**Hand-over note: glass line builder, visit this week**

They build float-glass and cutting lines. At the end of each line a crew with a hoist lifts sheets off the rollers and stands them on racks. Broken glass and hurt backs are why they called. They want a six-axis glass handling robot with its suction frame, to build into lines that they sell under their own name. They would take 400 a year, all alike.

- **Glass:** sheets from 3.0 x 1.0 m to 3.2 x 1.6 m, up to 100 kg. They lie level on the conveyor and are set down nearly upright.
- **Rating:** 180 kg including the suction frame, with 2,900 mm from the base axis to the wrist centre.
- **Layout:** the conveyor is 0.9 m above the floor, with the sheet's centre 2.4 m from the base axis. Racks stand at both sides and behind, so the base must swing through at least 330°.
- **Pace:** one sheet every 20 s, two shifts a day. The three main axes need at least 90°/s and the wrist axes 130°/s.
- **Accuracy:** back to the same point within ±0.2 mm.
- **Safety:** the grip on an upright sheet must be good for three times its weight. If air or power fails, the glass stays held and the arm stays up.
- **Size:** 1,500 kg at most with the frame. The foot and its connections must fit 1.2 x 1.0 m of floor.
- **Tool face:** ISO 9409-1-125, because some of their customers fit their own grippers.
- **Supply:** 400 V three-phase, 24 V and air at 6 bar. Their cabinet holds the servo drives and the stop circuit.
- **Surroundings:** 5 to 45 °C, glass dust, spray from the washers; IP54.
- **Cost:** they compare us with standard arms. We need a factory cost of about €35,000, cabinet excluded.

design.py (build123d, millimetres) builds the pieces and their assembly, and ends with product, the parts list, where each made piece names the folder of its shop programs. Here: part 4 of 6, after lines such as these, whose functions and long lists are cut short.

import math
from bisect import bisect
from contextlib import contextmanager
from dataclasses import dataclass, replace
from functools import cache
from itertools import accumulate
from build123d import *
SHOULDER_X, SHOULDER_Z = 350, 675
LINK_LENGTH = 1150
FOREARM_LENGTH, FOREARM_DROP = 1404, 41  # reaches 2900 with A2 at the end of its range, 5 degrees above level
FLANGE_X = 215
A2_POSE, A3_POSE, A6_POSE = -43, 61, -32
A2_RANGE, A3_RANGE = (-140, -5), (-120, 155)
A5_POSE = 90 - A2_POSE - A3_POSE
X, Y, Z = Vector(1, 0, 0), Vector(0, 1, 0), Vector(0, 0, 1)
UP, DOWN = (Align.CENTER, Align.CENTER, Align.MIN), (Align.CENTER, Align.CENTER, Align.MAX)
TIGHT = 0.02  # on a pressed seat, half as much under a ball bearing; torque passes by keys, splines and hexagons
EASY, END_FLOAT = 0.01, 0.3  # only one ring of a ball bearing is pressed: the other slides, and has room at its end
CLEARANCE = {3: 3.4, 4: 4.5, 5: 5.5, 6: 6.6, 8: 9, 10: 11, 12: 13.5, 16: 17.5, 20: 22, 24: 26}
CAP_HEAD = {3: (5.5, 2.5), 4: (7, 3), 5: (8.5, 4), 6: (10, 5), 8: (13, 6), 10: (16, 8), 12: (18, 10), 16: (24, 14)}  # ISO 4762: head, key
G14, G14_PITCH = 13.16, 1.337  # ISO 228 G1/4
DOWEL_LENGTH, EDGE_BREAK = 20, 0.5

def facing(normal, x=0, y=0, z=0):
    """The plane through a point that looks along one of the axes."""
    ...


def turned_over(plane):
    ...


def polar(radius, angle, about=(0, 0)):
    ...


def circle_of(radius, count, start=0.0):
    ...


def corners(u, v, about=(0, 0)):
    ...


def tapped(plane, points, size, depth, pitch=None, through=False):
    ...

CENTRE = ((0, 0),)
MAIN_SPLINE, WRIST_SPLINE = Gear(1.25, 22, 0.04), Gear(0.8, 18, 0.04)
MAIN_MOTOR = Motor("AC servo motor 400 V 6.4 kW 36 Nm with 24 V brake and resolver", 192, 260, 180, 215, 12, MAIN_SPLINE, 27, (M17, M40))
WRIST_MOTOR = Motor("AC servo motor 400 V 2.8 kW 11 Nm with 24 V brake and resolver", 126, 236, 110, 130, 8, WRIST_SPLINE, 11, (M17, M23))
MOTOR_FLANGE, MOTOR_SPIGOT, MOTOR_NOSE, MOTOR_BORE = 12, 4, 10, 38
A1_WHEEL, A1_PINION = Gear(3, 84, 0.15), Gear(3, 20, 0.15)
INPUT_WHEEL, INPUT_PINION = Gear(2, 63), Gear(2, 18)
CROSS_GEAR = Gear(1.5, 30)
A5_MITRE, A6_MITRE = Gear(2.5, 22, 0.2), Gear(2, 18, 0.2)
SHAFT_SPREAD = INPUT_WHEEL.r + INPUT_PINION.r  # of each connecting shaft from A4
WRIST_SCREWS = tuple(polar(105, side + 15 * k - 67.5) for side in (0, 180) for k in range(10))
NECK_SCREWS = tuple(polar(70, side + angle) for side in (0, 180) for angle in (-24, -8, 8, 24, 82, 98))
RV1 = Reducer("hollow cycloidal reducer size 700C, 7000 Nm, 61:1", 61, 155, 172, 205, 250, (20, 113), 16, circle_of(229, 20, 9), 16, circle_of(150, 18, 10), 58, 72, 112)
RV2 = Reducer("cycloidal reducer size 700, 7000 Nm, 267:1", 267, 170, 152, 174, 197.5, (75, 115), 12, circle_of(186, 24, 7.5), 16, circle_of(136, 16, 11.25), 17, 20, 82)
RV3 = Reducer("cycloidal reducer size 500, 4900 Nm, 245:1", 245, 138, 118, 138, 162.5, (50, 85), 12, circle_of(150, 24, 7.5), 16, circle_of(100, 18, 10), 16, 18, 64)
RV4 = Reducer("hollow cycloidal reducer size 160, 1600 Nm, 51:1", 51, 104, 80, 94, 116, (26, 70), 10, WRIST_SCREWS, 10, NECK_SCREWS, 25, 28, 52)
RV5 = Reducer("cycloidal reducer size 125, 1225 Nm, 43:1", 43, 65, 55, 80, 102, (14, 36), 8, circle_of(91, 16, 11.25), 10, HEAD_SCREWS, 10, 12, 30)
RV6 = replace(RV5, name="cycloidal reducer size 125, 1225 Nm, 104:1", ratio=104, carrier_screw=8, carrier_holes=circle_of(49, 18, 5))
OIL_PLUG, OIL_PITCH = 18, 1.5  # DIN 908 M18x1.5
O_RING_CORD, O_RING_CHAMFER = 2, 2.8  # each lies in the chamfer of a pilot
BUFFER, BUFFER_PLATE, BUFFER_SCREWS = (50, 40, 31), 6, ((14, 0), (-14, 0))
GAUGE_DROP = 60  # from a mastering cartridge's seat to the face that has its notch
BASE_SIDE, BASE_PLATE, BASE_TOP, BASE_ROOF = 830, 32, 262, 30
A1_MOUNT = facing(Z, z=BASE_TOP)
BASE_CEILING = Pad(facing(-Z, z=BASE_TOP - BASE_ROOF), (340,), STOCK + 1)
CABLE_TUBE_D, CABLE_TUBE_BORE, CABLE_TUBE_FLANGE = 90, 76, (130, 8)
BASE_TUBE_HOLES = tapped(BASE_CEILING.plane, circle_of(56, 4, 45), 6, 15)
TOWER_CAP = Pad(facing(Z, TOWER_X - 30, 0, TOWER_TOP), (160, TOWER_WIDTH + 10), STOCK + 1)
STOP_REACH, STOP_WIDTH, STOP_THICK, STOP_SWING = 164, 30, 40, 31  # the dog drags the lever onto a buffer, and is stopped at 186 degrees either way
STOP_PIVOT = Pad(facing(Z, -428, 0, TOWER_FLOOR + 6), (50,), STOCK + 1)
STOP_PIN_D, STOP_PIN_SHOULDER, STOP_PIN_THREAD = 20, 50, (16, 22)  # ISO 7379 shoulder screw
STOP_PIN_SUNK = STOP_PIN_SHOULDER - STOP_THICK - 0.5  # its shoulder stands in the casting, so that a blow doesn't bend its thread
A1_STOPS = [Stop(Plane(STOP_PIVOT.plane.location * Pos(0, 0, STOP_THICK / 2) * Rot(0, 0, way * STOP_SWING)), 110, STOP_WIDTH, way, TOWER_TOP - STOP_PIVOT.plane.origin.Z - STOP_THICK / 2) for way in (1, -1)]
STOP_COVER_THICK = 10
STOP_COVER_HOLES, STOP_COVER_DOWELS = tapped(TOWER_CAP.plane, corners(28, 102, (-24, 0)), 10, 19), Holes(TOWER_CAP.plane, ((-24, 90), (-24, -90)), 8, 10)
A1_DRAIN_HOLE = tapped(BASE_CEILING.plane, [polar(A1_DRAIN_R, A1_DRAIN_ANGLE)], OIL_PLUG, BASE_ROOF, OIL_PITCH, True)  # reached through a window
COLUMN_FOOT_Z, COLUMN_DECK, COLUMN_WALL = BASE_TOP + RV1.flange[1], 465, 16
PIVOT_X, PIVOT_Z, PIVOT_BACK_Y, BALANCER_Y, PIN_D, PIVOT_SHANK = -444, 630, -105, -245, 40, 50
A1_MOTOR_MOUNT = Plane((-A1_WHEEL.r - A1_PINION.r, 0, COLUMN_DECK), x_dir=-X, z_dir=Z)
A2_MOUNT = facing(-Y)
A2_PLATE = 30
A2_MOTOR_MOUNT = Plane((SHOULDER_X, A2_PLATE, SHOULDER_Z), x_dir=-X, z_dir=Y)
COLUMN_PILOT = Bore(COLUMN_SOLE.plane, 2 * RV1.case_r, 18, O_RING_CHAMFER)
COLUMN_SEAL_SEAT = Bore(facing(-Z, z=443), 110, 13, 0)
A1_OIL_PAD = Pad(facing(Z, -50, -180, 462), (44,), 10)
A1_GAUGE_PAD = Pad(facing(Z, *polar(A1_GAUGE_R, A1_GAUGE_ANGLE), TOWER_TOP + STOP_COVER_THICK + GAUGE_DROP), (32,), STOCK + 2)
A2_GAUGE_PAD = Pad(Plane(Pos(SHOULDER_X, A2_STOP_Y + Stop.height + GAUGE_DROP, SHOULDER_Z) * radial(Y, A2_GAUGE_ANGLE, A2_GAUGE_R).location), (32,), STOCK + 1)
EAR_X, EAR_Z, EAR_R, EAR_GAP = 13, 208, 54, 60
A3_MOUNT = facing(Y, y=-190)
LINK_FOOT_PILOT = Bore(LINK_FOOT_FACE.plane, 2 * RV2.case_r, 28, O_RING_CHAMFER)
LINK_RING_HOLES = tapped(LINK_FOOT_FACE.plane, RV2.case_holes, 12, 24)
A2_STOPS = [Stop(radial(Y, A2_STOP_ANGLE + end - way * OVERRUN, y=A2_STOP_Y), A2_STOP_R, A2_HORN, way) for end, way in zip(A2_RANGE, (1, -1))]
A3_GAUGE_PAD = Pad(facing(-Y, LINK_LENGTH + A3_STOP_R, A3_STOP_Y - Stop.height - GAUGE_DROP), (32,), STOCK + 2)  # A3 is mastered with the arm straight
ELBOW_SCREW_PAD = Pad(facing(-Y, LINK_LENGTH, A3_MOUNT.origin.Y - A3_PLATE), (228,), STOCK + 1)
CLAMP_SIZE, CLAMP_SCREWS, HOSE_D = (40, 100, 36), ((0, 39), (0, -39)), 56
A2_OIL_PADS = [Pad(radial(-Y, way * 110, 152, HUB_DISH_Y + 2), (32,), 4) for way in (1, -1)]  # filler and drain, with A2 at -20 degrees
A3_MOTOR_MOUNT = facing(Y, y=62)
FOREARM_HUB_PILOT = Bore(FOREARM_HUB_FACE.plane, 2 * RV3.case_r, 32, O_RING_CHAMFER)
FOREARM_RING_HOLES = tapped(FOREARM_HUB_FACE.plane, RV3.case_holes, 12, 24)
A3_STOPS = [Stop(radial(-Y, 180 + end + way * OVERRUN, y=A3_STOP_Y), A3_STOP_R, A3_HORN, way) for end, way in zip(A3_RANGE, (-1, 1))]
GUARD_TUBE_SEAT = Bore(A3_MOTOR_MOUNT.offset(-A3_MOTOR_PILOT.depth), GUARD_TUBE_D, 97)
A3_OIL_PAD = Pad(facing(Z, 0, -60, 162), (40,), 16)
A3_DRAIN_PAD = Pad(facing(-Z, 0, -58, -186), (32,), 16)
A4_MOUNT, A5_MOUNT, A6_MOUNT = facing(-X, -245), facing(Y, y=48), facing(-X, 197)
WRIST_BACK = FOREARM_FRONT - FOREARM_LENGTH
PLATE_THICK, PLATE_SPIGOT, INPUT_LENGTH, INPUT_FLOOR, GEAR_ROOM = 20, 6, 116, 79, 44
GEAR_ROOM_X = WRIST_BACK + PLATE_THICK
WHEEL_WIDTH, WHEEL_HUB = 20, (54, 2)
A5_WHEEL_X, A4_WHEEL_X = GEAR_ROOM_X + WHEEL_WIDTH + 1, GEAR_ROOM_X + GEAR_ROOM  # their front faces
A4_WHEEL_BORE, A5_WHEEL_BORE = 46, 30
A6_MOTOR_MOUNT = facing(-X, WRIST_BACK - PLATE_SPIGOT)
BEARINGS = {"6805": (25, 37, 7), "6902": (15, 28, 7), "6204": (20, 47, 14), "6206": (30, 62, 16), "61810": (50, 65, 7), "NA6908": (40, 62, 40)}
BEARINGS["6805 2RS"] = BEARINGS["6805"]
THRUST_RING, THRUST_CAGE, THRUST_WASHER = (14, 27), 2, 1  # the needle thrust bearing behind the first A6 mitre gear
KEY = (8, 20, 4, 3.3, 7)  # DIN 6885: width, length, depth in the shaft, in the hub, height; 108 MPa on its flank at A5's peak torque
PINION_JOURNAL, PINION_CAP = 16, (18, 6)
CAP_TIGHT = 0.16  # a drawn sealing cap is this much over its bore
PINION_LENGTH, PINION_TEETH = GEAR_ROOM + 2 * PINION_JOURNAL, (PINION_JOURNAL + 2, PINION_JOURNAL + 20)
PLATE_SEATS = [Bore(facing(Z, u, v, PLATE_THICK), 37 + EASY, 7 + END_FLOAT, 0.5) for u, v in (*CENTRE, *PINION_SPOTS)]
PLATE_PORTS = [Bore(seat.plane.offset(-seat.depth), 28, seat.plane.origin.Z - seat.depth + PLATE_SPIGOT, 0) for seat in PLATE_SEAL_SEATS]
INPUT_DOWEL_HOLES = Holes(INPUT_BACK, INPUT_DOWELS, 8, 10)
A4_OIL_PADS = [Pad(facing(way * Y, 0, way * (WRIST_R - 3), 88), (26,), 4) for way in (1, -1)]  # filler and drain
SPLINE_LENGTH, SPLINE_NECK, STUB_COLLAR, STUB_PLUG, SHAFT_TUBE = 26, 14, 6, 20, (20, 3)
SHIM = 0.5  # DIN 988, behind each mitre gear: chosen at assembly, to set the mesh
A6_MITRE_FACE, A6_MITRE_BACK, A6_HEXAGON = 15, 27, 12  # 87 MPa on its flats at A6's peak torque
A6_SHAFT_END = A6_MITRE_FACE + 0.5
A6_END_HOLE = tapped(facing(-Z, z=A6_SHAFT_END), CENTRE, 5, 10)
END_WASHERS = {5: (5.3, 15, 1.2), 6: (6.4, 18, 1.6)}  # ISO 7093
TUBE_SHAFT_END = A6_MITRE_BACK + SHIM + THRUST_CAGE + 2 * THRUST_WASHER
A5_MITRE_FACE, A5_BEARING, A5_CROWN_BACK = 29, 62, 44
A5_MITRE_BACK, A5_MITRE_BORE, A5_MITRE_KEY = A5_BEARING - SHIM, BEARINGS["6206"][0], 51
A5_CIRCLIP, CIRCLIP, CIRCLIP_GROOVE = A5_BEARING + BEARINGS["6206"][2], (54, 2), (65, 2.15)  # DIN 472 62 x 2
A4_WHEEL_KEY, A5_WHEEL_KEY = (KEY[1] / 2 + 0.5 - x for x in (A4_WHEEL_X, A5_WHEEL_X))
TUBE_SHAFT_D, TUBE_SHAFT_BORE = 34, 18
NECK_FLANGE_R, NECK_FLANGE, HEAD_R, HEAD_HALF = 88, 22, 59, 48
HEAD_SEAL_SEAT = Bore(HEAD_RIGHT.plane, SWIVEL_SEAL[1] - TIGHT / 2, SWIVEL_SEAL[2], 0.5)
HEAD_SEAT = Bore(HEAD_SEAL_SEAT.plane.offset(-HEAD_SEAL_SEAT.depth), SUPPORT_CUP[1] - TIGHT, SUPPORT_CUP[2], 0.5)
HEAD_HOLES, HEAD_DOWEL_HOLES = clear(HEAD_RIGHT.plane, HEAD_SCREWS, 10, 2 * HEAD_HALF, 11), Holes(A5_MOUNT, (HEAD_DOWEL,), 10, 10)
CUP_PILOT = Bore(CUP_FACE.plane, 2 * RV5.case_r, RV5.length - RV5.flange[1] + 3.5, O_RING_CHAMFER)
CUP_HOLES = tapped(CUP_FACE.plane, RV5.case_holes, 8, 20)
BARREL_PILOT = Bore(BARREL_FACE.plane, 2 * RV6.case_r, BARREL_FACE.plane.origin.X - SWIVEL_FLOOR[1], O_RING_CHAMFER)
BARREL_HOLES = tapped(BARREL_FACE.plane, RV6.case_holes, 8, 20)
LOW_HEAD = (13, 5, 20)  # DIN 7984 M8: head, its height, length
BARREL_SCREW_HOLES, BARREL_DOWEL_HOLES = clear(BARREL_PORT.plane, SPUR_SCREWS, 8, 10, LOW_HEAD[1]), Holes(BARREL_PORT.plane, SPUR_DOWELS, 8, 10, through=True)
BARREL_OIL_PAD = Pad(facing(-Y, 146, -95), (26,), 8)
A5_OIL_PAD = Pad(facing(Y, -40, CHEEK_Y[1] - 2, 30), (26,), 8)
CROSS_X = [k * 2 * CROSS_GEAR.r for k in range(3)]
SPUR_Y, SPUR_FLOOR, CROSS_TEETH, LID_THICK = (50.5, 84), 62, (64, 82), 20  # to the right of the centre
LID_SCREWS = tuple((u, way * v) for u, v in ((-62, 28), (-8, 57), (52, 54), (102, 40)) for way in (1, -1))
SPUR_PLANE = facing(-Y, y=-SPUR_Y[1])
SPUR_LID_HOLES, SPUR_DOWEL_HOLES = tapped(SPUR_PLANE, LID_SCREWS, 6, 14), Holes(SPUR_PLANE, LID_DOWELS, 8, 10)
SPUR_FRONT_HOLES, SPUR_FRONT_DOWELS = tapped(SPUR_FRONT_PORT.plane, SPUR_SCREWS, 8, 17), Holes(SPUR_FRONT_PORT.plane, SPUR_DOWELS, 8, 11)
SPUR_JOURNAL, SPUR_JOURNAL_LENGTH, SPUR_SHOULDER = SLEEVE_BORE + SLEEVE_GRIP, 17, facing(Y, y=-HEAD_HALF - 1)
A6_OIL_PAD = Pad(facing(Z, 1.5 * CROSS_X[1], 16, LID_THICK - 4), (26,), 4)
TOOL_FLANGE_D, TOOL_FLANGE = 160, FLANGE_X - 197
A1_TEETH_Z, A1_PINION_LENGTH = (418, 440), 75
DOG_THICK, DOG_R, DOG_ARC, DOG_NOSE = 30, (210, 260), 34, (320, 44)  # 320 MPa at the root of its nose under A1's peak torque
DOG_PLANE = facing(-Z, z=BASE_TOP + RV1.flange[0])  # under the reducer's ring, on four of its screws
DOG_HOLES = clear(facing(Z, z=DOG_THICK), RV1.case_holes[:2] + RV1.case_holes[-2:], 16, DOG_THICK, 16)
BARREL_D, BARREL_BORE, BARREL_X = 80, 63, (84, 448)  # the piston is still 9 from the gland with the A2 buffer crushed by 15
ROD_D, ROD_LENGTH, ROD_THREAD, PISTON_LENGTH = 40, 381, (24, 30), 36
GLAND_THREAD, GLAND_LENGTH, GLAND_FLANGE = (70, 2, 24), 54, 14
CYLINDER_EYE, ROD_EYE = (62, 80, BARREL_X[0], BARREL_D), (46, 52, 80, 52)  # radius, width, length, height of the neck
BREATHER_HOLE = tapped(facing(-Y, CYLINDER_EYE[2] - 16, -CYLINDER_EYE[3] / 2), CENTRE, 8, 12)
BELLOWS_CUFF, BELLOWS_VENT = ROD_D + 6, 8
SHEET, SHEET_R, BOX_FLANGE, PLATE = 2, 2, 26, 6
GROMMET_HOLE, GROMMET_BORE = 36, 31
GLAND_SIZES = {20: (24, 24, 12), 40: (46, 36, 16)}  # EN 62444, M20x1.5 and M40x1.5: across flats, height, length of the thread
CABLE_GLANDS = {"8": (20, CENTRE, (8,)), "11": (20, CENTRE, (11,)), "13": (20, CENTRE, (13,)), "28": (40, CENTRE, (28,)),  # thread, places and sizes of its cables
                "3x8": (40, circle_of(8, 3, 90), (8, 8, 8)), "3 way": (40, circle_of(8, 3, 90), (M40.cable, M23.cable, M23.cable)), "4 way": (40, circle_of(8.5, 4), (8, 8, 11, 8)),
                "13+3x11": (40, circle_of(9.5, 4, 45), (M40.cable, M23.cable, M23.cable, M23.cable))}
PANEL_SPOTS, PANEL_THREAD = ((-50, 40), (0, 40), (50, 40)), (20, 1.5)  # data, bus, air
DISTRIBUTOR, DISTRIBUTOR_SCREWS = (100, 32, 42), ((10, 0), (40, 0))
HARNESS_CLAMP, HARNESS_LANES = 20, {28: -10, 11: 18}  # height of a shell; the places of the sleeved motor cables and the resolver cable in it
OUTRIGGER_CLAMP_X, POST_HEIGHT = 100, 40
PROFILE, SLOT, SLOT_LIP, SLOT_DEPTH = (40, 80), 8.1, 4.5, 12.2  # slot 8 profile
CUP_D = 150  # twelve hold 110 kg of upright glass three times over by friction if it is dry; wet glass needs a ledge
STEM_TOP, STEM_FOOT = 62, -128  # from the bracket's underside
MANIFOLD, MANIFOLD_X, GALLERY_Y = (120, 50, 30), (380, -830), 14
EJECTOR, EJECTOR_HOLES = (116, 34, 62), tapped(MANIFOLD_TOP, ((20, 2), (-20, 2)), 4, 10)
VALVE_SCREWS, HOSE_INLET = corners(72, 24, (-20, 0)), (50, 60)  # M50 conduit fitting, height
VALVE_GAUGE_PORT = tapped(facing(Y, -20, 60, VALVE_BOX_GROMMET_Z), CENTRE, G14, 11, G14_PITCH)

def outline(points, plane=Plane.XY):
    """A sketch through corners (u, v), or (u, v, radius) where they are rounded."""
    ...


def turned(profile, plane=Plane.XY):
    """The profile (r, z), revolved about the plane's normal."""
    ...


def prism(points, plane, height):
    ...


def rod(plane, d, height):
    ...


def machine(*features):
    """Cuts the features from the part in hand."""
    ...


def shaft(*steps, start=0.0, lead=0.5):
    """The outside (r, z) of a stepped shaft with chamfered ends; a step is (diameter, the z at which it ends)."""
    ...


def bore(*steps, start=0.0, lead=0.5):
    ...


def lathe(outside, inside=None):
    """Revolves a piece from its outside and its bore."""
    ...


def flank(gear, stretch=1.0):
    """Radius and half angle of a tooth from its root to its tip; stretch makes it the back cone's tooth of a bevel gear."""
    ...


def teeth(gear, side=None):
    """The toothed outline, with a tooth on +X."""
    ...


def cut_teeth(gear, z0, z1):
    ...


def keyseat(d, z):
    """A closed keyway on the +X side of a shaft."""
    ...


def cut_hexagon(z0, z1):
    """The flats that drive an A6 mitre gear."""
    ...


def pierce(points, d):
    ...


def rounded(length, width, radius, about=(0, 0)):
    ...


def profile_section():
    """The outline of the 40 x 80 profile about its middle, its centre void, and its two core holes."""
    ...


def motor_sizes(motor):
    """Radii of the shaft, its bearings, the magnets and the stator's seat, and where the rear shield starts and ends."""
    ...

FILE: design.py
A6_APEX = A6_MOUNT.origin.X - CROSS_X[2]
SUN_END_HOLES = {RV5: tapped(facing(-Z, z=A5_MITRE_FACE + 0.5 - HEAD_HALF), CENTRE, 6, 12), RV6: replace(A6_END_HOLE, plane=facing(Z, z=A6_APEX - A6_SHAFT_END))}


def make_sun(rv):
    """A reducer's input gear, with the end that its drive asks for."""
    journal, gear = (2 * rv.shaft_r, rv.z(0.85)), (2 * rv.sun_r, rv.length)
    with BuildPart() as part:
        if rv is RV1:
            low, high = A1_TEETH_Z[0] + 1 - BASE_TOP, A1_TEETH_Z[1] - 1 - BASE_TOP
            lathe(shaft((journal[0] + 8, 28), journal, (gear[0], low), (2 * A1_WHEEL.tip, high), start=20), bore((CABLE_TUBE_D + 4, high), start=20))
            cut_teeth(A1_WHEEL, low - 1, high + 1)
        elif rv is RV2:
            tip = MOTOR_NOSE - MOTOR_BORE - A2_PLATE
            lathe(shaft((2 * MAIN_SPLINE.tip, tip + 30), (24, tip + 42), journal, gear, start=tip))
            cut_teeth(MAIN_SPLINE, tip - 1, tip + 31)
        elif rv is RV3:
            tip = A3_MOTOR_MOUNT.origin.Y - A3_MOUNT.origin.Y - MOTOR_NOSE + MOTOR_BORE
            lathe(shaft(journal, gear, (journal[0], tip - 42), (24, tip - 30), (2 * MAIN_SPLINE.tip, tip), start=8.3))
            cut_teeth(MAIN_SPLINE, tip - 31, tip + 1)
        elif rv is RV4:
            wheel = A4_MOUNT.origin.X - A4_WHEEL_X
            end = wheel + WHEEL_WIDTH + 1.5
            lathe(shaft(journal, gear, (WHEEL_HUB[0], wheel - BEARINGS["61810"][2]), (journal[0] - EASY, wheel), (A4_WHEEL_BORE + TIGHT, end), start=10), bore((TUBE_SHAFT_D + 1, end), start=10))
            keyseat(A4_WHEEL_BORE, A4_MOUNT.origin.X + A4_WHEEL_KEY)
        elif rv is RV5:
            tip, shoulder = SUN_END_HOLES[rv].plane.origin.Z, A5_CROWN_BACK + SHIM - HEAD_HALF
            lathe(shaft((2 * WRIST_SPLINE.tip, shoulder), journal, gear, start=tip))
            cut_teeth(WRIST_SPLINE, tip - 1, shoulder)
            machine(SUN_END_HOLES[rv])
        else:
            tip, shoulder = SUN_END_HOLES[rv].plane.origin.Z, A6_APEX - A6_MITRE_BACK - SHIM
            lathe(shaft((journal[0] + 6, 13), journal, gear, (journal[0], tip), start=8.3))
            cut_hexagon(shoulder, tip)
            machine(SUN_END_HOLES[rv])
    return part.part


# ================================================================ bought: machine elements
def make_mitre_gear(gear, socket, recess, back):
    """A straight mitre gear with the apex of its cone at the origin; its hub, with the bore `socket`, reaches from recess to back."""
    cone, slant = gear.r * math.sqrt(2), math.sqrt(0.5)
    toe = 1 - 3.6 * gear.module / cone
    side = [(math.tan(math.pi / 4 + math.atan(r / cone - 1)), a / slant) for r, a in flank(gear, 1 / slant)]
    tip, root = [(gear.r + h * gear.module * slant, gear.r - h * gear.module * slant) for h in (0.98, -1.5)]
    hub_r, front = max(7 - socket.bounding_box().min.Y, root[0] - 5), toe * root[1]
    with BuildPart() as part:
        add(Solid.make_loft([(Pos(0, 0, z) * teeth(gear, [(z * r, a) for r, a in side])).outer_wire() for z in (toe * tip[1] - 1, root[1] + 1)], True))
        add(turned([(0, front), (toe * root[0], front), (toe * tip[0], toe * tip[1]), tip, root, (0, root[1])]), mode=Mode.INTERSECT)
        add(rod(facing(Z, z=root[1] - 1), 2 * hub_r, back - root[1] + 1))
        add(rod(Plane.XY, 2 * toe * root[0] - 2, recess), mode=Mode.SUBTRACT)
        extrude(socket, back, dir=Z, mode=Mode.SUBTRACT)
    return part.part


def make_bearing_ring(size, outer):
    """The inner ring with its race, or the outer one with the rolling elements; those that run in oil are open, and the seals of the others are not drawn"""
    d, outside, width = BEARINGS[size]
    land, rim = d / 2 + 0.16 * (outside - d) + 0.05 * outer, (outside if outer else d) / 2
    race, half = land - 0.04 * (outside - d), 0.25 * width - 0.03 * outer
    with BuildPart() as part:
        add(turned([(rim, 0), (land, 0), (land, width / 2 - half), (race, width / 2 - half), (race, width / 2 + half), (land, width / 2 + half), (land, width), (rim, width)]))
    return part.part


def make_key():
    with BuildPart() as part:
        with BuildSketch():
            SlotOverall(KEY[1], KEY[0])
        extrude(amount=KEY[4])
    return part.part


def make_circlip():
    with BuildPart() as part:
        with BuildSketch():
            Circle(CIRCLIP_GROOVE[0] / 2)
            Circle(CIRCLIP[0] / 2, mode=Mode.SUBTRACT)
            Rectangle(CIRCLIP[0], 8, align=(Align.MIN, Align.CENTER), mode=Mode.SUBTRACT)
            with Locations(*(polar(CIRCLIP[0] / 2 + 1.5, angle) for angle in (16, -16))):
                Circle(3.5)
                Circle(1.25, mode=Mode.SUBTRACT)
        extrude(amount=CIRCLIP[1])
    return part.part


def make_pinion_cap():
    r, height = (PINION_CAP[0] + CAP_TIGHT) / 2, PINION_CAP[1] - 1
    with BuildPart() as part:
        add(turned([(0, 0), (r, 0, 1.5), (r, height), (r - 1, height), (r - 1, 1, 0.5), (0, 1)]))
    return part.part


def hexagon(across, z0, z1, mode=Mode.ADD):
    add(prism(circle_of(across / math.sqrt(3), 6), facing(Z, z=z0), z1 - z0), mode=mode)


def make_cap_screw(size, length):
    head, key = CAP_HEAD[size]
    with BuildPart() as part:
        lathe(shaft((size, 0), (head, size), start=-length, lead=size / 14))
        hexagon(key, 0.45 * size, size, Mode.SUBTRACT)
    return part.part


def make_low_head_screw():
    with BuildPart() as part:
        lathe(shaft((8, 0), LOW_HEAD[:2], start=-LOW_HEAD[2]))
        hexagon(5, 1.2, LOW_HEAD[1], Mode.SUBTRACT)
    return part.part


def make_shoulder_screw():
    with BuildPart() as part:
        lathe(shaft((STOP_PIN_THREAD[0], 0), (STOP_PIN_D - 0.06, STOP_PIN_SHOULDER), (30, STOP_PIN_SHOULDER + 14), start=-STOP_PIN_THREAD[1]))
        hexagon(10, STOP_PIN_SHOULDER + 7, STOP_PIN_SHOULDER + 14, Mode.SUBTRACT)
    return part.part


def make_dowel(d):
    with BuildPart() as part:
        lathe(shaft((d, DOWEL_LENGTH)))
    return part.part


def make_diamond_pin(d):
    """A round shank, a neck, and a head that bears only on two lands, toward +Y and -Y."""
    flank, shank = [(d / 8, -d / 2), (3 * d / 8, 0), (d / 8, d / 2)], DOWEL_LENGTH / 2 - 1
    with BuildPart() as part:
        lathe(shaft((d + TIGHT, shank), (0.6 * d, DOWEL_LENGTH / 2), (d - EASY, DOWEL_LENGTH)))
        with BuildSketch(facing(Z, z=shank)):
            Circle(d)
            Polygon(*flank, *((-u, -v) for u, v in flank), mode=Mode.SUBTRACT)
        extrude(amount=DOWEL_LENGTH, mode=Mode.SUBTRACT)
    return part.part


def make_thin_nut(d, across, height):
    with BuildPart() as part:
        hexagon(across, 0, height)
        Hole(d / 2)
    return part.part


def make_oil_plug(length=10):
    with BuildPart() as part:
        lathe(shaft((OIL_PLUG, 0), (23, 4), start=-length))
        hexagon(8, -4, 4, Mode.SUBTRACT)
    return part.part


def make_buffer(z0, z1, hole):
    """A buffer's pad, or the plate that it is bonded to."""
    with BuildPart() as part:
        extrude(outline(rounded(*BUFFER[:2], 3), facing(Z, z=z0)), z1 - z0, dir=Z)
        pierce(BUFFER_SCREWS, hole)
    return part.part


def make_cartridge():
    """A gauge that is screwed on in place of its cap pushes the feeler down into the notch; it is drawn as one piece"""
    with BuildPart() as part:
        add(make_capped_fitting(12))
        add(turned([(0, 2 - GAUGE_DROP), (2.5, 5 - GAUGE_DROP), (2.5, 10 - GAUGE_DROP), (4.9, 10 - GAUGE_DROP), (4.9, 0), (0, 0)]))
    return part.part


def make_o_ring(d):
    with BuildPart() as part:
        Torus((d + O_RING_CORD) / 2, O_RING_CORD / 2)
    return part.part


def make_shaft_bush():
    d, _, width = BEARINGS["6805"]
    with BuildPart() as part:
        lathe(shaft((d + 2, 0), (d, width), (d + 2, width + 2), start=-2), bore((SHAFT_TUBE[0], width + 2), start=-2))
    return part.part


def make_breather():
    with BuildPart() as part:
        lathe(shaft((BREATHER_HOLE.d, 0), (10, 10), start=-8))
        hexagon(13, 0, 4)
        Hole(2)
    return part.part


def make_grease_nipple():
    with BuildPart() as part:
        lathe(shaft((6, 0), (4.5, 6.5), (6.5, 10.5), start=-5.5, lead=1))
        hexagon(7, 0, 3)
    return part.part


def make_lock_nut():
    with BuildPart() as part:
        hexagon(7, 0, 3.2)
        Cylinder(3.2, 5, align=UP)
        Hole(2)
    return part.part


def make_capped_fitting(thread):
    with BuildPart() as part:
        lathe(shaft((thread, 0), (16, 12), (20, 30), start=-11))
        hexagon(19, 0, 7)
    return part.part


def make_gauge(thread_length=9):
    with BuildPart() as part:
        lathe(shaft((G14, 0), (14, 24), (68, 52), start=-thread_length, lead=1))
        hexagon(17, 0, 12)
        add(rod(facing(Z, z=49), 61, 3), mode=Mode.SUBTRACT)
        add(prism([(-8, 10), (-10, 8), (18, -18)], facing(Z, z=49), 1))
    return part.part


def make_accumulator():
    with BuildPart() as part:
        lathe([(9, -11), (9, 0), (17, 0), (17, 22), (60, 34, 46), (60, 160, 46), (14, 170), (14, 186)], [(3, -11), (3, 28), (55, 40, 42), (55, 154, 42), (0, 164), (0, 186)])
        hexagon(41, 4, 20)
        Cylinder(3, 30, align=UP, mode=Mode.SUBTRACT)
    return part.part


def make_bellows(length):
    """It is clipped to gland and rod; the clip on the gland is drawn as part of it"""
    folds, root, crest = 9, 27, 48  # pulled flat it would be 400 long; it works between 45 and 290
    wave = [(root if k % 2 else crest, 4 + k * (length - 16) / (2 * folds - 1)) for k in range(2 * folds)]
    with BuildPart() as part:
        lathe([(43, -12), (43, -10), (44, -10), (44, -3), (43, -3), (43, 2), *wave, (BELLOWS_CUFF / 2, length - 8), (BELLOWS_CUFF / 2, length)],
              [(BARREL_D / 2, -12), (BARREL_D / 2, 2), *((r - 3, z) for r, z in wave), (ROD_D / 2, length - 10), (ROD_D / 2, length)])
        add(rod(facing(-Y, y=-root, z=wave[2][1]), BELLOWS_VENT, crest), mode=Mode.SUBTRACT)  # it breathes through its underside
    return part.part


# ================================================================ bought: cabling and vacuum parts
def make_clamp_half():
    with BuildPart() as part:
        extrude(outline(rounded(*CLAMP_SIZE[:2], 8)), CLAMP_SIZE[2], dir=Z)
        Cylinder(HOSE_D / 2, CLAMP_SIZE[0], rotation=(0, 90, 0), mode=Mode.SUBTRACT)
        pierce(CLAMP_SCREWS, CLEARANCE[8])
    return part.part


def make_clamp_post():
    with BuildPart() as part:
        extrude(outline(rounded(*CLAMP_SIZE[:2], 8)), POST_HEIGHT, dir=Z)
        pierce(CLAMP_SCREWS, CLEARANCE[8])
    return part.part


def make_harness_clamp():
    with BuildPart() as part:
        extrude(outline(rounded(*CLAMP_SIZE[:2], 8)), HARNESS_CLAMP, dir=Z)
        for d, lane in HARNESS_LANES.items():
            with Locations((0, lane)):
                Cylinder(d / 2, CLAMP_SIZE[0], rotation=(0, 90, 0), mode=Mode.SUBTRACT)
        pierce(CLAMP_SCREWS, CLEARANCE[8])
    return part.part


def make_cable_gland(kind):
    """Drawn tight, with its seal closed on the cables."""
    size, spots, cable_sizes = CABLE_GLANDS[kind]
    across, height, length = GLAND_SIZES[size]
    with BuildPart() as part:
        lathe(shaft((size, height), start=-length, lead=1))
        hexagon(across, 0, 5)
        hexagon(across, height / 3, height - 4)
        for spot, d in zip(spots, cable_sizes):
            pierce([spot], d)
    return part.part


def make_grommet():
    with BuildPart() as part:
        lathe(shaft((GROMMET_HOLE + 4, 0), (GROMMET_HOLE, SHEET), (GROMMET_HOLE + 4, SHEET + 3), start=-3, lead=1), bore((GROMMET_BORE, SHEET + 3), start=-3))
    return part.part


def make_distributor():
    with BuildPart() as part:
        extrude(outline(rounded(*DISTRIBUTOR[:2], 3)), DISTRIBUTOR[2], dir=-Z)
        machine(tapped(facing(Z), DISTRIBUTOR_SCREWS, 4, 12))
    return part.part


def make_power_socket():
    with BuildPart() as part:
        extrude(outline(rounded(142, 45, 4)), 4, dir=Z)
        extrude(outline(rounded(118, 42, 5)), 30, dir=Z)
        extrude(outline(rounded(106, 32, 3)), 18, dir=-Z)
        extrude(outline(rounded(108, 34, 3), facing(Z, z=14)), 16, dir=Z, mode=Mode.SUBTRACT)
        pierce(corners(65, 16), CLEARANCE[4])
    return part.part


def make_bulkhead(thread, across, d, length, way):
    """A socket or hose fitting that a nut holds in a panel."""
    with BuildPart() as part:
        lathe(shaft((thread, 0), (d, length), start=-14))
        hexagon(across, 0, 6)
        Hole(way / 2)
    return part.part


def make_standoff(size, across, length, stud):
    with BuildPart() as part:
        hexagon(across, 0, length)
        Cylinder(size / 2, stud, align=DOWN)
        add(rod(facing(-Z, z=length), size, stud + 2), mode=Mode.SUBTRACT)
    return part.part


def make_slot_nut():
    half = [(3.9, 1.2), (3.9, 0), (6.75, 0), (6.75, -4), (4.35, -6.4)]
    with BuildPart() as part:
        extrude(outline(half + [(-u, v) for u, v in half[::-1]], Plane.YZ), 11, both=True)
        Hole(4)
    return part.part


def make_end_cap():
    with BuildPart() as part:
        extrude(outline(rounded(*PROFILE, 3)), 4, dir=Z)
        with Locations(*profile_section()[2]):
            Cylinder(3.44, 10, align=DOWN)
    return part.part


def make_cup_stem():
    """A sprung, hollow plunger in its threaded sleeve; it is drawn as one piece, and its coils as rings"""
    coils = [step for k in range(7) for step in ((13, -84 + 8 * k), (19, -81 + 8 * k))]
    with BuildPart() as part:
        lathe(shaft((36, -90), *coils, (13, -26), (PANEL_THREAD[0], 34), (15, STEM_TOP), start=STEM_FOOT),
              bore((G14, STEM_FOOT + 12), (6, STEM_TOP - 16), (10, STEM_TOP), start=STEM_FOOT))
        add(Pos(0, 0, -8) * make_thin_nut(12, 30, 8))
    return part.part


def make_cup_fitting():
    with BuildPart() as part:
        lathe(shaft((12, 0), (G14, 9.5), start=-16))
        hexagon(17, -6, 0)
        Hole(3)
    return part.part


def make_cup():
    with BuildPart() as part:
        add(turned([(6, -6), (54, -6, 3), (55, -17), (CUP_D / 2, -30.5), (CUP_D / 2, -32), (50, -24), (6, -24)]))
    return part.part


def make_push_in():
    with BuildPart() as part:
        lathe(shaft((G14, 0), (16, 22), start=-8))
        hexagon(17, 0, 9)
        add(turned([(0, -8), (3.5, -8), (3.5, 6), (5, 6), (5, 22), (0, 22)]), mode=Mode.SUBTRACT)
    return part.part


def make_ejector():
    length, width, height = EJECTOR
    with BuildPart() as part:
        extrude(outline(rounded(length, width, 3, (0, 10))), height, dir=Z)
        add([prism(rounded(26, 28, 2, (x, 10)), facing(Z, z=height), 34) for x in (-42, 42)])  # pilot valves
        add(rod(facing(X, length / 2, 10, 34), 28, 44))  # silencer
        pierce(EJECTOR_HOLES.points, CLEARANCE[4])
        add([rod(facing(Z, 0, GALLERY_Y), 8, 20), rod(facing(-Z, 0, 10, height), 10, 16)], mode=Mode.SUBTRACT)
    return part.part


def make_valve_terminal():
    with BuildPart() as part:
        extrude(outline(rounded(164, 92, 4, (-20, 0))), 10, dir=Z)
        extrude(outline(rounded(120, 110, 4, (-20, 5))), 72, dir=Z)
        add([prism(rounded(20, 90, 2, (x, 0)), facing(Z, z=72), 30) for x in (-62, -34, -6, 22)])
        pierce(VALVE_SCREWS, CLEARANCE[6])
        machine(VALVE_GAUGE_PORT)
    return part.part


def make_edge_sensor():
    with BuildPart() as part:
        lathe(shaft((PANEL_THREAD[0], 34), (12, 50), start=-20))
        hexagon(27, 0, 5)
    return part.part


# ================================================================ where everything stands, and the order in which it goes in
# Screws are of grade 10.9. They are set in thread locker, as are piston, gland, rod eye and harness posts. Joint faces without an O-ring, and the guard tube,
# are laid in anaerobic sealant. Neither is listed as a join
# All gears run in oil, in five closed rooms: A1, A2, A3, A4 with the wrist's input gears, and A5 with A6 and the gears between them. Each room
# has a filler and a magnetic drain; the maker's measure of oil is pumped in at the lower one while the upper one vents.
BASE = Rot(0, 0, 180)
LINK = BASE * Pos(SHOULDER_X, 0, SHOULDER_Z) * Rot(0, A2_POSE, 0)
ARM = LINK * Pos(LINK_LENGTH, 0, 0) * Rot(0, A3_POSE, 0)
WRIST = ARM * Pos(FOREARM_LENGTH, 0, -FOREARM_DROP)
SWIVEL = WRIST * Rot(0, A5_POSE, 0)
TOOL = SWIVEL * Pos(FLANGE_X, 0, 0) * Rot(0, -90, 0) * Rot(0, 0, A6_POSE)
PIVOT, EAR = (BASE * Pos(PIVOT_X, BALANCER_Y, PIVOT_Z)).position, (LINK * Pos(EAR_X, BALANCER_Y, EAR_Z)).position
BALANCER = Plane(PIVOT, x_dir=EAR - PIVOT, z_dir=Y.cross(EAR - PIVOT)).location
BALANCER_LENGTH = (EAR - PIVOT).length
ROD_X = BALANCER_LENGTH - ROD_EYE[2] - ROD_LENGTH
BELLOWS_X = BARREL_X[1] + GLAND_FLANGE
BELLOWS_LENGTH = BALANCER_LENGTH - ROD_EYE[2] - BELLOWS_X
OVER = Rot(180, 0, 0)

places, bodies, joins, joints, couples, order, plugs = {}, {"base": []}, [], [], [], [], {}
benches = [order]


def at(frame, plane):
    return frame * plane.location


def up(place):
    return place.z_axis.direction


def lifted(place, z):
    return place * Pos(0, 0, z)


def stand(piece, body, *where):
    """Stands copies of a piece on a body, and gives their names."""
    before = places.setdefault(piece, [])
    names = [f"{piece}-{len(before) + k + 1}" for k in range(len(where))]
    before += where
    bodies.setdefault(body, []).extend(names)
    return names


def put(names, way=None, travel=0):
    benches[-1].append({"put": names, **({"from": list(way), "travel": travel} if way else {})})
    return names


def fit(piece, body, *where, travel=0, join=None):
    """Stands copies and puts them in along the first one's z, from below if travel is negative; join is (copy, kind)."""
    names = put(stand(piece, body, *where), up(where[0]) * math.copysign(1, travel) if travel else None, abs(travel))
    joins.extend([name, *join] for name in names if join)
    return names[0]


def screw(size, length, body, frame, points):
    """Cap screws, whose heads bear on the frame's plane."""
    fit(f"Screw M{size}x{length}", body, *(frame * Pos(*point) for point in points), travel=length + 2)

def screw_into(holes, length, body, frame, grip):
    screw(holes.d, length, body, at(frame, holes.plane.offset(grip)), holes.points)


@contextmanager
def bench(name, way, travel):
    """A group that is built aside, and then put in as one."""
    benches.append([])
    yield
    steps = benches.pop()
    benches[-1].append({"group": name, "steps": steps})
    put(["@" + name], way, travel)


def hinge(name, on, moves, place, **more):
    joints.append({"name": name, "type": "hinge", "on": on, "moves": moves, "at": list(place.position), "axis": list(up(place)), **more})


def gearing(follows, drive, ratio, follower, driver, **more):
    couples.append({"follows": follows, "drive": drive, "ratio": ratio, "between": [follower, driver], **more})


def meshed(gear, place, mate, spot):
    """The place `spot`, turned about its z so that `mate` on it meshes with `gear`."""
    across = spot.position - place.position
    across -= up(place) * across.dot(up(place))
    lead = across.get_signed_angle(place.x_axis.direction, up(place))
    return Plane(spot.position, x_dir=(-across).rotate(Axis((0, 0, 0), up(place)), (180 - lead * gear.teeth) / mate.teeth), z_dir=up(spot)).location


def bearing(size, place, housing, shaft, travel, **pressed):
    """housing and shaft: the bodies of its rings; outer= or inner= names the copy into or onto which that ring is pressed."""
    rings = {ring: stand(f"Bearing {size} {ring}", body, place)[0] for ring, body in (("outer", housing), ("inner", shaft))}
    put(list(rings.values()), up(place) * math.copysign(1, travel), abs(travel))
    joins.extend([rings[ring], seat, "press"] for ring, seat in pressed.items())


def key(body, place, d, z):
    fit("Key 8x20", body, at(place, Plane((d / 2 - KEY[2], 0, z), x_dir=Z, z_dir=X)), travel=8)


def diamond_pin(holes, body, frame, copy, travel=15, locator=CENTRE[0]):
    """Pressed into the last of the holes, and relieved toward the pilot or dowel that locates: their distance needn't match in the two pieces."""
    toward = holes.plane.from_local_coords(locator) - holes.plane.from_local_coords(holes.points[-1])
    seat = Plane(holes.places(-DOWEL_LENGTH / 2)[-1].position, x_dir=toward, z_dir=holes.plane.z_dir)
    fit(f"Diamond pin {holes.d}x{DOWEL_LENGTH}", body, at(frame, seat), travel=travel, join=(copy, "press"))


def dowel_pair(holes, body, frame, copy, travel=15):
    fit(f"Dowel {holes.d}x{DOWEL_LENGTH}", body, frame * holes.places(-DOWEL_LENGTH / 2)[0], travel=travel, join=(copy, "press"))
    diamond_pin(holes, body, frame, copy, travel, holes.points[0])


def end_screw(size, body, face):
    """Draws a mitre gear against its shim."""
    washer = END_WASHERS[size][2]
    fit(f"Large washer M{size}", body, lifted(face, -washer), travel=-12)
    screw(size, 2 * size, body, lifted(face, -washer) * OVER, CENTRE)


def a6_mitre(body, apex):
    fit("Shim 14x20", body, lifted(apex, A6_MITRE_BACK), travel=-20)
    fit("A6 mitre gear", body, apex, travel=-25)
    end_screw(A6_END_HOLE.d, body, lifted(apex, A6_MITRE_FACE))


def buffers(body, frame, stops):
    for stop in stops:
        seat = at(frame, stop.holes.plane)
        joins.append([*put(stand("Buffer", body, seat) + stand("Buffer plate", body, seat), up(seat), 10), "glue"])  # bought bonded
        screw_into(stop.holes, 16, body, frame, BUFFER_PLATE)


def screw_in(piece, body, frame, *pads, travel=15):
    for pad in pads:
        fit(piece, body, at(frame, pad.plane), travel=travel)


def o_ring(d, body, mouth, travel):
    """mouth: the face into which its chamfer or recess is sunk."""
    fit(f"O-ring {d:g}x{O_RING_CORD}", body, lifted(mouth, -0.75), travel=travel)


def reducer(axis, rv, case, carrier, sun, travel=0):
    """case, carrier, sun: the body and the place of each."""
    names = stand(f"{axis} reducer case", *case) + stand(f"{axis} reducer carrier", *carrier) + stand(f"{axis} input gear", *sun)
    names += stand(f"{axis} main bearing", case[0], lifted(case[1], rv.z(0.32) - rv.z(0.12)), lifted(case[1], rv.z(0.62)))
    names += stand(f"{axis} reducer seal", case[0], lifted(case[1], 7))
    names += stand(f"{axis} cycloid disc", carrier[0], lifted(carrier[1], rv.z(0.33)), lifted(carrier[1], rv.z(0.61) - rv.z(0.13)) * Rot(0, 0, 120))
    names += stand(f"{axis} crankshaft", carrier[0], *(carrier[1] * Pos(*spot) for spot in circle_of(rv.crank_circle_r, 3)))
    if rv in (RV2, RV5):
        names += stand(f"{axis} reducer cover", *case)
    put(names, up(case[1]) * math.copysign(1, travel) if travel else None, abs(travel))


def motor(axis, kind, body, place, rotor, travel=0):
    """A servo motor on its flange `place`, with its rotor turned as `rotor` is."""
    size = "Main" if kind is MAIN_MOTOR else "Wrist"
    names = [name for piece in ("housing", "cap", "stator", "brake", "resolver") for name in stand(f"{size} motor {piece}", body, place)]
    names += stand(f"{size} motor bearing", body, lifted(place, 4), lifted(place, motor_sizes(kind)[4]))
    names += stand(f"{size} motor rotor", f"{axis} rotor", Plane(place.position, x_dir=rotor.x_axis.direction, z_dir=up(place)).location)
    put(names, up(place) if travel else None, travel)


def fasten_motor(axis, kind, body, place, turn=0):
    screw(kind.screw, 25, body, lifted(place, MOTOR_FLANGE), kind.holes)
    for socket, size in zip(kind.sockets, kind.connectors):
        mouth = at(place, socket) * Rot(0, 0, turn) * size.mouth.location
        plugs.setdefault(axis, []).append(lifted(mouth, size.plug))
        fit(f"{size.name} plug", body, mouth, travel=14)
        if axis == "A2":  # in through the cheek's opening
            benches[-1][-1] = {"put": benches[-1][-1]["put"], "path": [list(way) for way in (up(mouth) * 14, place.x_axis.direction * 50, up(place) * 200)]}


def sockets(kind, body, place, turn=0):
    for socket, size in zip(kind.sockets, kind.connectors):
        fit(f"{size.name} socket", body, at(place, socket) * Rot(0, 0, turn), travel=10)


def mount_motor(axis, kind, body, place, rotor, turn=0):
    with bench(f"{axis} motor", up(place), 300):
        motor(axis, kind, body, place, rotor)
        sockets(kind, body, place, turn)
        if kind is MAIN_MOTOR or axis == "A6":
            o_ring(kind.pilot, body, place, -15)
        if axis == "A1":
            fit("A1 pinion", "A1 rotor", rotor, travel=-45)
            screw(8, 80, "A1 rotor", lifted(rotor, 9) * OVER, CENTRE)
    fasten_motor(axis, kind, body, place, turn)


def earth_stud(body, roof):
    """A screw through a cover's roof, with a lug and a nut inside; gives the place at which the wire leaves the lug."""
    inside = lifted(roof, -SHEET) * OVER
    screw(4, 12, body, roof, CENTRE)
    fit("Bonding lug", body, inside, travel=12)
    fit("Lock nut", body, lifted(inside, 1), travel=12)
    return at(inside, facing(X, 5, 0, 2))


def cable_gland(kind, body, seat, wall):
    """A gland on the outer face `seat`, and its nut behind the wall."""
    fit(f"Cable gland {kind}", body, seat, travel=20)
    fit(f"Gland nut M{CABLE_GLANDS[kind][0]}", body, lifted(seat, -wall) * OVER, travel=16)


def clamp(body, foot, *shells, post=False):
    """Pairs of shells, stacked on two screws; gives the middle of the lowest pair, through which its hose runs along x."""
    height, middles = post * POST_HEIGHT, []
    if post:
        fit("Clamp post", body, foot, travel=20)
    for shell in shells or ["Clamp half"]:
        half = HARNESS_CLAMP if shell == "Harness clamp" else CLAMP_SIZE[2]
        middles.append(lifted(foot, height + half))
        fit(shell, body, middles[-1] * Rot(0, 180, 0), travel=-20)
        fit(shell, body, middles[-1], travel=20)
        height += 2 * half
    screw(8, 10 * math.ceil((height + 8) / 10), body, lifted(foot, height), CLAMP_SCREWS)
    return middles[0]


# ---------------------------------------------------------------- A1
A1 = at(BASE, A1_MOUNT)
A1_MOTOR = at(BASE, A1_MOTOR_MOUNT)
fit("Column", "column", BASE)
fit("Cable tube seal", "column", at(BASE, COLUMN_SEAL_SEAT.plane.offset(-COLUMN_SEAL_SEAT.depth)), travel=90, join=("Column-1", "press"))
o_ring(COLUMN_PILOT.d, "column", at(BASE, COLUMN_PILOT.plane), 20)
reducer("A1", RV1, ("column", A1), ("base", A1), ("A1 gear", A1), -90)
fit("Cable tube seal", "base", A1, travel=-20, join=("A1 reducer carrier-1", "press"))
screw(16, 120, "column", at(BASE, DOG_PLANE), RV1.case_holes[2:-2])
fit("Stop dog", "column", at(BASE, DOG_PLANE), travel=20)
screw(16, 130, "column", at(BASE, DOG_PLANE.offset(DOG_THICK - DOG_HOLES.counterbore[1])), DOG_HOLES.points)
STOP = at(BASE, STOP_PIVOT.plane)
with bench("base", -Z, 120):
    fit("Base", "base", BASE)
    buffers("base", BASE, A1_STOPS)
    fit("Stop lever", "drag stop", lifted(STOP, 0.2), travel=10)
    fit("Shoulder screw", "base", lifted(STOP, -STOP_PIN_SUNK), travel=75)
    dowel_pair(STOP_COVER_DOWELS, "base", BASE, "Base-1")
    fit("Stop cover", "base", at(BASE, TOWER_CAP.plane), travel=15)
    screw_into(STOP_COVER_HOLES, 25, "base", BASE, STOP_COVER_THICK)
screw(16, 60, "base", at(BASE, BASE_CEILING.plane), RV1.carrier_holes)
fit("Cable tube", "base", at(BASE, turned_over(BASE_CEILING.plane)), travel=-480)
screw_into(BASE_TUBE_HOLES, 20, "base", BASE, CABLE_TUBE_FLANGE[1])
mount_motor("A1", MAIN_MOTOR, "column", A1_MOTOR, meshed(A1_WHEEL, A1, A1_PINION, lifted(A1_MOTOR, A1_TEETH_Z[0] - COLUMN_DECK)), 180)
screw_in("Oil plug", "column", BASE, A1_OIL_PAD)
fit("Oil plug", "base", BASE * A1_DRAIN_HOLE.places()[0], travel=15)
screw_in("Mastering cartridge", "column", BASE, A1_GAUGE_PAD, A2_GAUGE_PAD, travel=GAUGE_DROP)
hinge("A1", "base", "column", A1, range=[-185, 185])
hinge("A1 gear", "column", "A1 gear", A1)
hinge("A1 rotor", "column", "A1 rotor", A1_MOTOR)
hinge("drag stop", "base", "drag stop", STOP, range=[-STOP_SWING, STOP_SWING])
gearing("A1 gear", "A1", -RV1.ratio, "A1 input gear-1", "A1 reducer carrier-1", unit=True)
gearing("A1 rotor", "A1 gear", -A1_WHEEL.teeth / A1_PINION.teeth, "A1 pinion-1", "A1 input gear-1")

# ---------------------------------------------------------------- A2
A2 = at(BASE * Pos(SHOULDER_X, 0, SHOULDER_Z), A2_MOUNT)
with bench("link arm", up(A2), 160):
    fit("Link arm", "link arm", LINK)
    o_ring(LINK_FOOT_PILOT.d, "link arm", at(LINK, LINK_FOOT_PILOT.plane), 20)
    reducer("A2", RV2, ("link arm", at(LINK, A2_MOUNT)), ("column", A2), ("A2 rotor", A2), -70)
    screw_into(LINK_RING_HOLES, 60, "link arm", LINK, RV2.flange[1] - RV2.flange[0])
    buffers("link arm", LINK, A2_STOPS)
    screw_in("Oil plug", "link arm", LINK, *A2_OIL_PADS)
    screw_in("Mastering cartridge", "link arm", LINK, A3_GAUGE_PAD, travel=GAUGE_DROP)
screw(16, 60, "column", at(BASE, A2_MOTOR_MOUNT), RV2.carrier_holes)
mount_motor("A2", MAIN_MOTOR, "column", at(BASE, A2_MOTOR_MOUNT), A2)
hinge("A2", "column", "link arm", A2 * OVER, range=[end - A2_POSE for end in A2_RANGE])
hinge("A2 rotor", "column", "A2 rotor", at(BASE, A2_MOTOR_MOUNT))
gearing("A2 rotor", "A2", -RV2.ratio, "A2 input gear-1", "A2 reducer cover-1", unit=True)

# ---------------------------------------------------------------- A3
A3 = at(ARM, A3_MOUNT)
with bench("forearm", up(A3), 100):
    fit("Forearm", "forearm", ARM)
    fit("Guard tube", "forearm", at(ARM, GUARD_TUBE_SEAT.plane.offset(-GUARD_TUBE_SEAT.depth)), travel=110, join=("Forearm-1", "press"))
    o_ring(FOREARM_HUB_PILOT.d, "forearm", at(ARM, FOREARM_HUB_PILOT.plane), 20)
    reducer("A3", RV3, ("forearm", A3), ("link arm", at(LINK * Pos(LINK_LENGTH, 0, 0), A3_MOUNT)), ("A3 rotor", A3), -210)
    screw_into(FOREARM_RING_HOLES, 55, "forearm", ARM, RV3.flange[1] - RV3.flange[0])
    buffers("forearm", ARM, A3_STOPS)
    screw_in("Oil plug", "forearm", ARM, A3_OIL_PAD, A3_DRAIN_PAD)
screw(16, 55, "link arm", at(LINK, ELBOW_SCREW_PAD.plane), RV3.carrier_holes)
mount_motor("A3", MAIN_MOTOR, "forearm", at(ARM, A3_MOTOR_MOUNT), A3)
hinge("A3", "link arm", "forearm", A3, range=[end - A3_POSE for end in A3_RANGE])
hinge("A3 rotor", "forearm", "A3 rotor", at(ARM, A3_MOTOR_MOUNT))
gearing("A3 rotor", "A3", -RV3.ratio, "A3 input gear-1", "A3 reducer carrier-1", unit=True)

# ---------------------------------------------------------------- A4, A5 and A6
A4, A5, A6 = at(WRIST, A4_MOUNT), at(WRIST, A5_MOUNT), at(SWIVEL, A6_MOUNT)
TUBE = at(WRIST, facing(-X))
CROWN = at(WRIST, facing(Y)) * Rot(0, 0, 180 / A5_MITRE.teeth)
CORE = TUBE * Rot(0, 0, A5_POSE + 180 / A6_MITRE.teeth)
CROSS = [at(SWIVEL, facing(-Y, x)) * Rot(0, 0, k % 2 * 180 / CROSS_GEAR.teeth) for k, x in enumerate(CROSS_X)]
LAST = at(SWIVEL, facing(X, CROSS_X[2])) * Rot(0, 0, 180 / A6_MITRE.teeth)
HOUSING, MOTOR_PLATE = at(WRIST, facing(X, GEAR_ROOM_X)), at(WRIST, facing(X, WRIST_BACK))
SHAFTS = {axis: meshed(INPUT_WHEEL, TUBE, INPUT_PINION, at(WRIST, facing(X, z=way * SHAFT_SPREAD))) for axis, way in (("A4", 1), ("A5", -1))}
LID = at(SWIVEL, SPUR_PLANE)
FLANGE = lifted(TOOL * OVER, -TOOL_FLANGE)

with bench("wrist", up(HOUSING), 300):
    fit("Wrist body", "wrist", WRIST)
    with bench("concentric shafts", up(TUBE), 260):
        fit("Tube shaft", "A5 shaft", TUBE)
        bearing("6206", lifted(TUBE, A5_BEARING), "wrist", "A5 shaft", -55, inner="Tube shaft-1")
        fit("Shim 30x40", "A5 shaft", lifted(TUBE, A5_MITRE_BACK), travel=-40)
        key("A5 shaft", TUBE, A5_MITRE_BORE, A5_MITRE_KEY)
        fit("A5 mitre pinion", "A5 shaft", TUBE, travel=-40, join=("Tube shaft-1", "press"))
        fit("Needle cup", "A5 shaft", lifted(TUBE, TUBE_SHAFT_END), travel=-30, join=("Tube shaft-1", "press"))
        fit("Centre shaft", "A6 rotor", CORE, travel=440)
        fit("Thrust washer", "A5 shaft", lifted(TUBE, TUBE_SHAFT_END - THRUST_WASHER), travel=-20)
        fit("Thrust cage", "A6 rotor", lifted(CORE, TUBE_SHAFT_END - THRUST_WASHER - THRUST_CAGE), travel=-20)
        fit("Thrust washer", "A6 rotor", lifted(CORE, A6_MITRE_BACK + SHIM), travel=-20)
        a6_mitre("A6 rotor", CORE)
    fit("Circlip", "wrist", lifted(TUBE, A5_CIRCLIP), travel=420, join=("Wrist body-1", "snap"))
    fit("Neck seal", "wrist", A4 * OVER, travel=-260, join=("Wrist body-1", "press"))
    with bench("A4 gearbox", up(TUBE), 260):  # while its wheel is pressed on, the input gear's open end stands on an anvil
        reducer("A4", RV4, ("forearm", A4), ("wrist", A4), ("A4 gear", A4))
        with bench("input housing", up(TUBE), 190):
            fit("Input housing", "forearm", HOUSING)
            bearing("61810", lifted(HOUSING, GEAR_ROOM), "forearm", "A4 gear", -60, outer="Input housing-1")  # the wheel's hub clamps its inner ring
            dowel_pair(INPUT_DOWEL_HOLES, "forearm", HOUSING, "Input housing-1")
            o_ring(2 * RV4.case_r, "forearm", lifted(HOUSING, INPUT_LENGTH), 20)
        for k, (axis, place) in enumerate(SHAFTS.items()):
            rear = lifted(place, GEAR_ROOM_X - PINION_JOURNAL)
            with bench(f"{axis} pinion", up(TUBE), 70):
                pinion = fit("Input pinion", f"{axis} rotor", rear if k else lifted(rear, PINION_LENGTH) * OVER)
                fit("Pinion cap", f"{axis} rotor", lifted(rear, PINION_LENGTH - PINION_CAP[1]), travel=10, join=(pinion, "press"))
                bearing("6805", lifted(place, GEAR_ROOM_X + GEAR_ROOM), "forearm", f"{axis} rotor", 20, inner=pinion)
        key("A4 gear", TUBE, A4_WHEEL_BORE, A4_WHEEL_KEY)
        fit("A4 wheel", "A4 gear", lifted(TUBE, -A4_WHEEL_X), travel=100, join=("A4 input gear-1", "press"))
    screw(10, 40, "wrist", lifted(A4 * OVER, NECK_FLANGE), NECK_SCREWS)
    diamond_pin(HEAD_DOWEL_HOLES, "wrist", WRIST, "Wrist body-1")
    # the A5 wheel and the three rear bearings are warmed and slipped on, so that no force goes through any balls
    key("A5 shaft", TUBE, A5_WHEEL_BORE, A5_WHEEL_KEY)
    fit("A5 wheel", "A5 shaft", lifted(TUBE, -A5_WHEEL_X), travel=80, join=("Tube shaft-1", "press"))
    for seat, (body, copy) in zip(PLATE_SEATS, (("A5 shaft", "Tube shaft-1"), ("A4 rotor", "Input pinion-1"), ("A5 rotor", "Input pinion-2"))):
        bearing("6805", at(MOTOR_PLATE, seat.plane.offset(-7)), "forearm", body, -60, inner=copy)
    with bench("motor plate", up(TUBE), 70):
        fit("Motor plate", "forearm", MOTOR_PLATE)
        fit("Pinion seal", "forearm", *(at(MOTOR_PLATE, way.plane) for way in PLATE_PORTS), travel=20, join=("Motor plate-1", "press"))
    screw_in("Oil plug", "forearm", HOUSING, *A4_OIL_PADS)
    mount_motor("A6", WRIST_MOTOR, "forearm", at(WRIST, A6_MOTOR_MOUNT), CORE, 180)
screw(10, 200, "forearm", lifted(A4, RV4.flange[0]) * OVER, WRIST_SCREWS)
with bench("swivel", up(A5), 160):
    fit("Swivel housing", "swivel", SWIVEL)
    o_ring(CUP_PILOT.d, "swivel", at(SWIVEL, CUP_PILOT.plane), 80)
    reducer("A5", RV5, ("swivel", at(SWIVEL, A5_MOUNT)), ("wrist", A5), ("A5 gear", lifted(CROWN, HEAD_HALF)), -80)
    screw_into(CUP_HOLES, 40, "swivel", SWIVEL, RV5.flange[1] - RV5.flange[0])
    fit("Shim 16x22", "A5 gear", lifted(CROWN, A5_CROWN_BACK), travel=-20)
    fit("A5 mitre wheel", "A5 gear", CROWN, travel=-25)
    end_screw(SUN_END_HOLES[RV5].d, "A5 gear", lifted(CROWN, A5_MITRE_FACE))
    screw_in("Oil plug", "swivel", SWIVEL, A5_OIL_PAD, BARREL_OIL_PAD)
screw(10, 100, "wrist", at(WRIST, HEAD_HOLES.plane.offset(-HEAD_HOLES.counterbore[1])), HEAD_HOLES.points)
fit("Support needle cup", "wrist", at(WRIST, HEAD_SEAT.plane.offset(-HEAD_SEAT.depth)), travel=25, join=("Wrist body-1", "press"))
fit("Swivel seal", "wrist", at(WRIST, HEAD_SEAL_SEAT.plane) * OVER, travel=-15, join=("Wrist body-1", "press"))
with bench("spur gearbox", up(LID), 150):
    fit("Spur housing", "swivel", SWIVEL)
    fit("Wear sleeve", "swivel", at(SWIVEL, SPUR_SHOULDER), travel=20, join=("Spur housing-1", "press"))
    TRAIN = ["A6 first gear", "A6 idler", "A6 second gear"]
    for place, body in list(zip(CROSS, TRAIN))[::2]:
        with bench(body, up(LID), 80):
            copy = fit("Cross shaft", body, place)
            bearing("6204", lifted(place, SPUR_FLOOR - 20), "swivel", body, -50, inner=copy)
            bearing("6902", lifted(place, SPUR_Y[1] + 1), "swivel", body, 12, inner=copy)
            a6_mitre(body, place)
    with bench(TRAIN[1], up(LID), 45):
        copy = fit("Idler", TRAIN[1], CROSS[1])
        for z, travel in ((SPUR_FLOOR - 7, -12), (SPUR_Y[1] + 1, 12)):
            bearing("6902", lifted(CROSS[1], z), "swivel", TRAIN[1], travel, inner=copy)
    dowel_pair(SPUR_DOWEL_HOLES, "swivel", SWIVEL, "Spur housing-1")
    fit("Spur lid", "swivel", LID, travel=20)
    screw(6, 25, "swivel", lifted(LID, LID_THICK - 7), LID_SCREWS)
    screw_in("Oil plug", "swivel", LID, A6_OIL_PAD)
dowel_pair(replace(BARREL_DOWEL_HOLES, plane=turned_over(SPUR_FRONT_DOWELS.plane)), "swivel", SWIVEL, "Swivel housing-1", -60)  # from inside the barrel
fit("Low head screw", "swivel", *(SWIVEL * place for place in BARREL_SCREW_HOLES.places(-LOW_HEAD[1])), travel=60)
o_ring(BARREL_PILOT.d, "swivel", at(SWIVEL, BARREL_PILOT.plane), 20)
with bench("A6 reducer", up(LAST), 80):
    reducer("A6", RV6, ("swivel", A6), ("hand", FLANGE * OVER), ("A6 gear", lifted(LAST, A6_APEX) * OVER))
    a6_mitre("A6 gear", LAST)
screw_into(BARREL_HOLES, 40, "swivel", SWIVEL, RV6.flange[1] - RV6.flange[0])
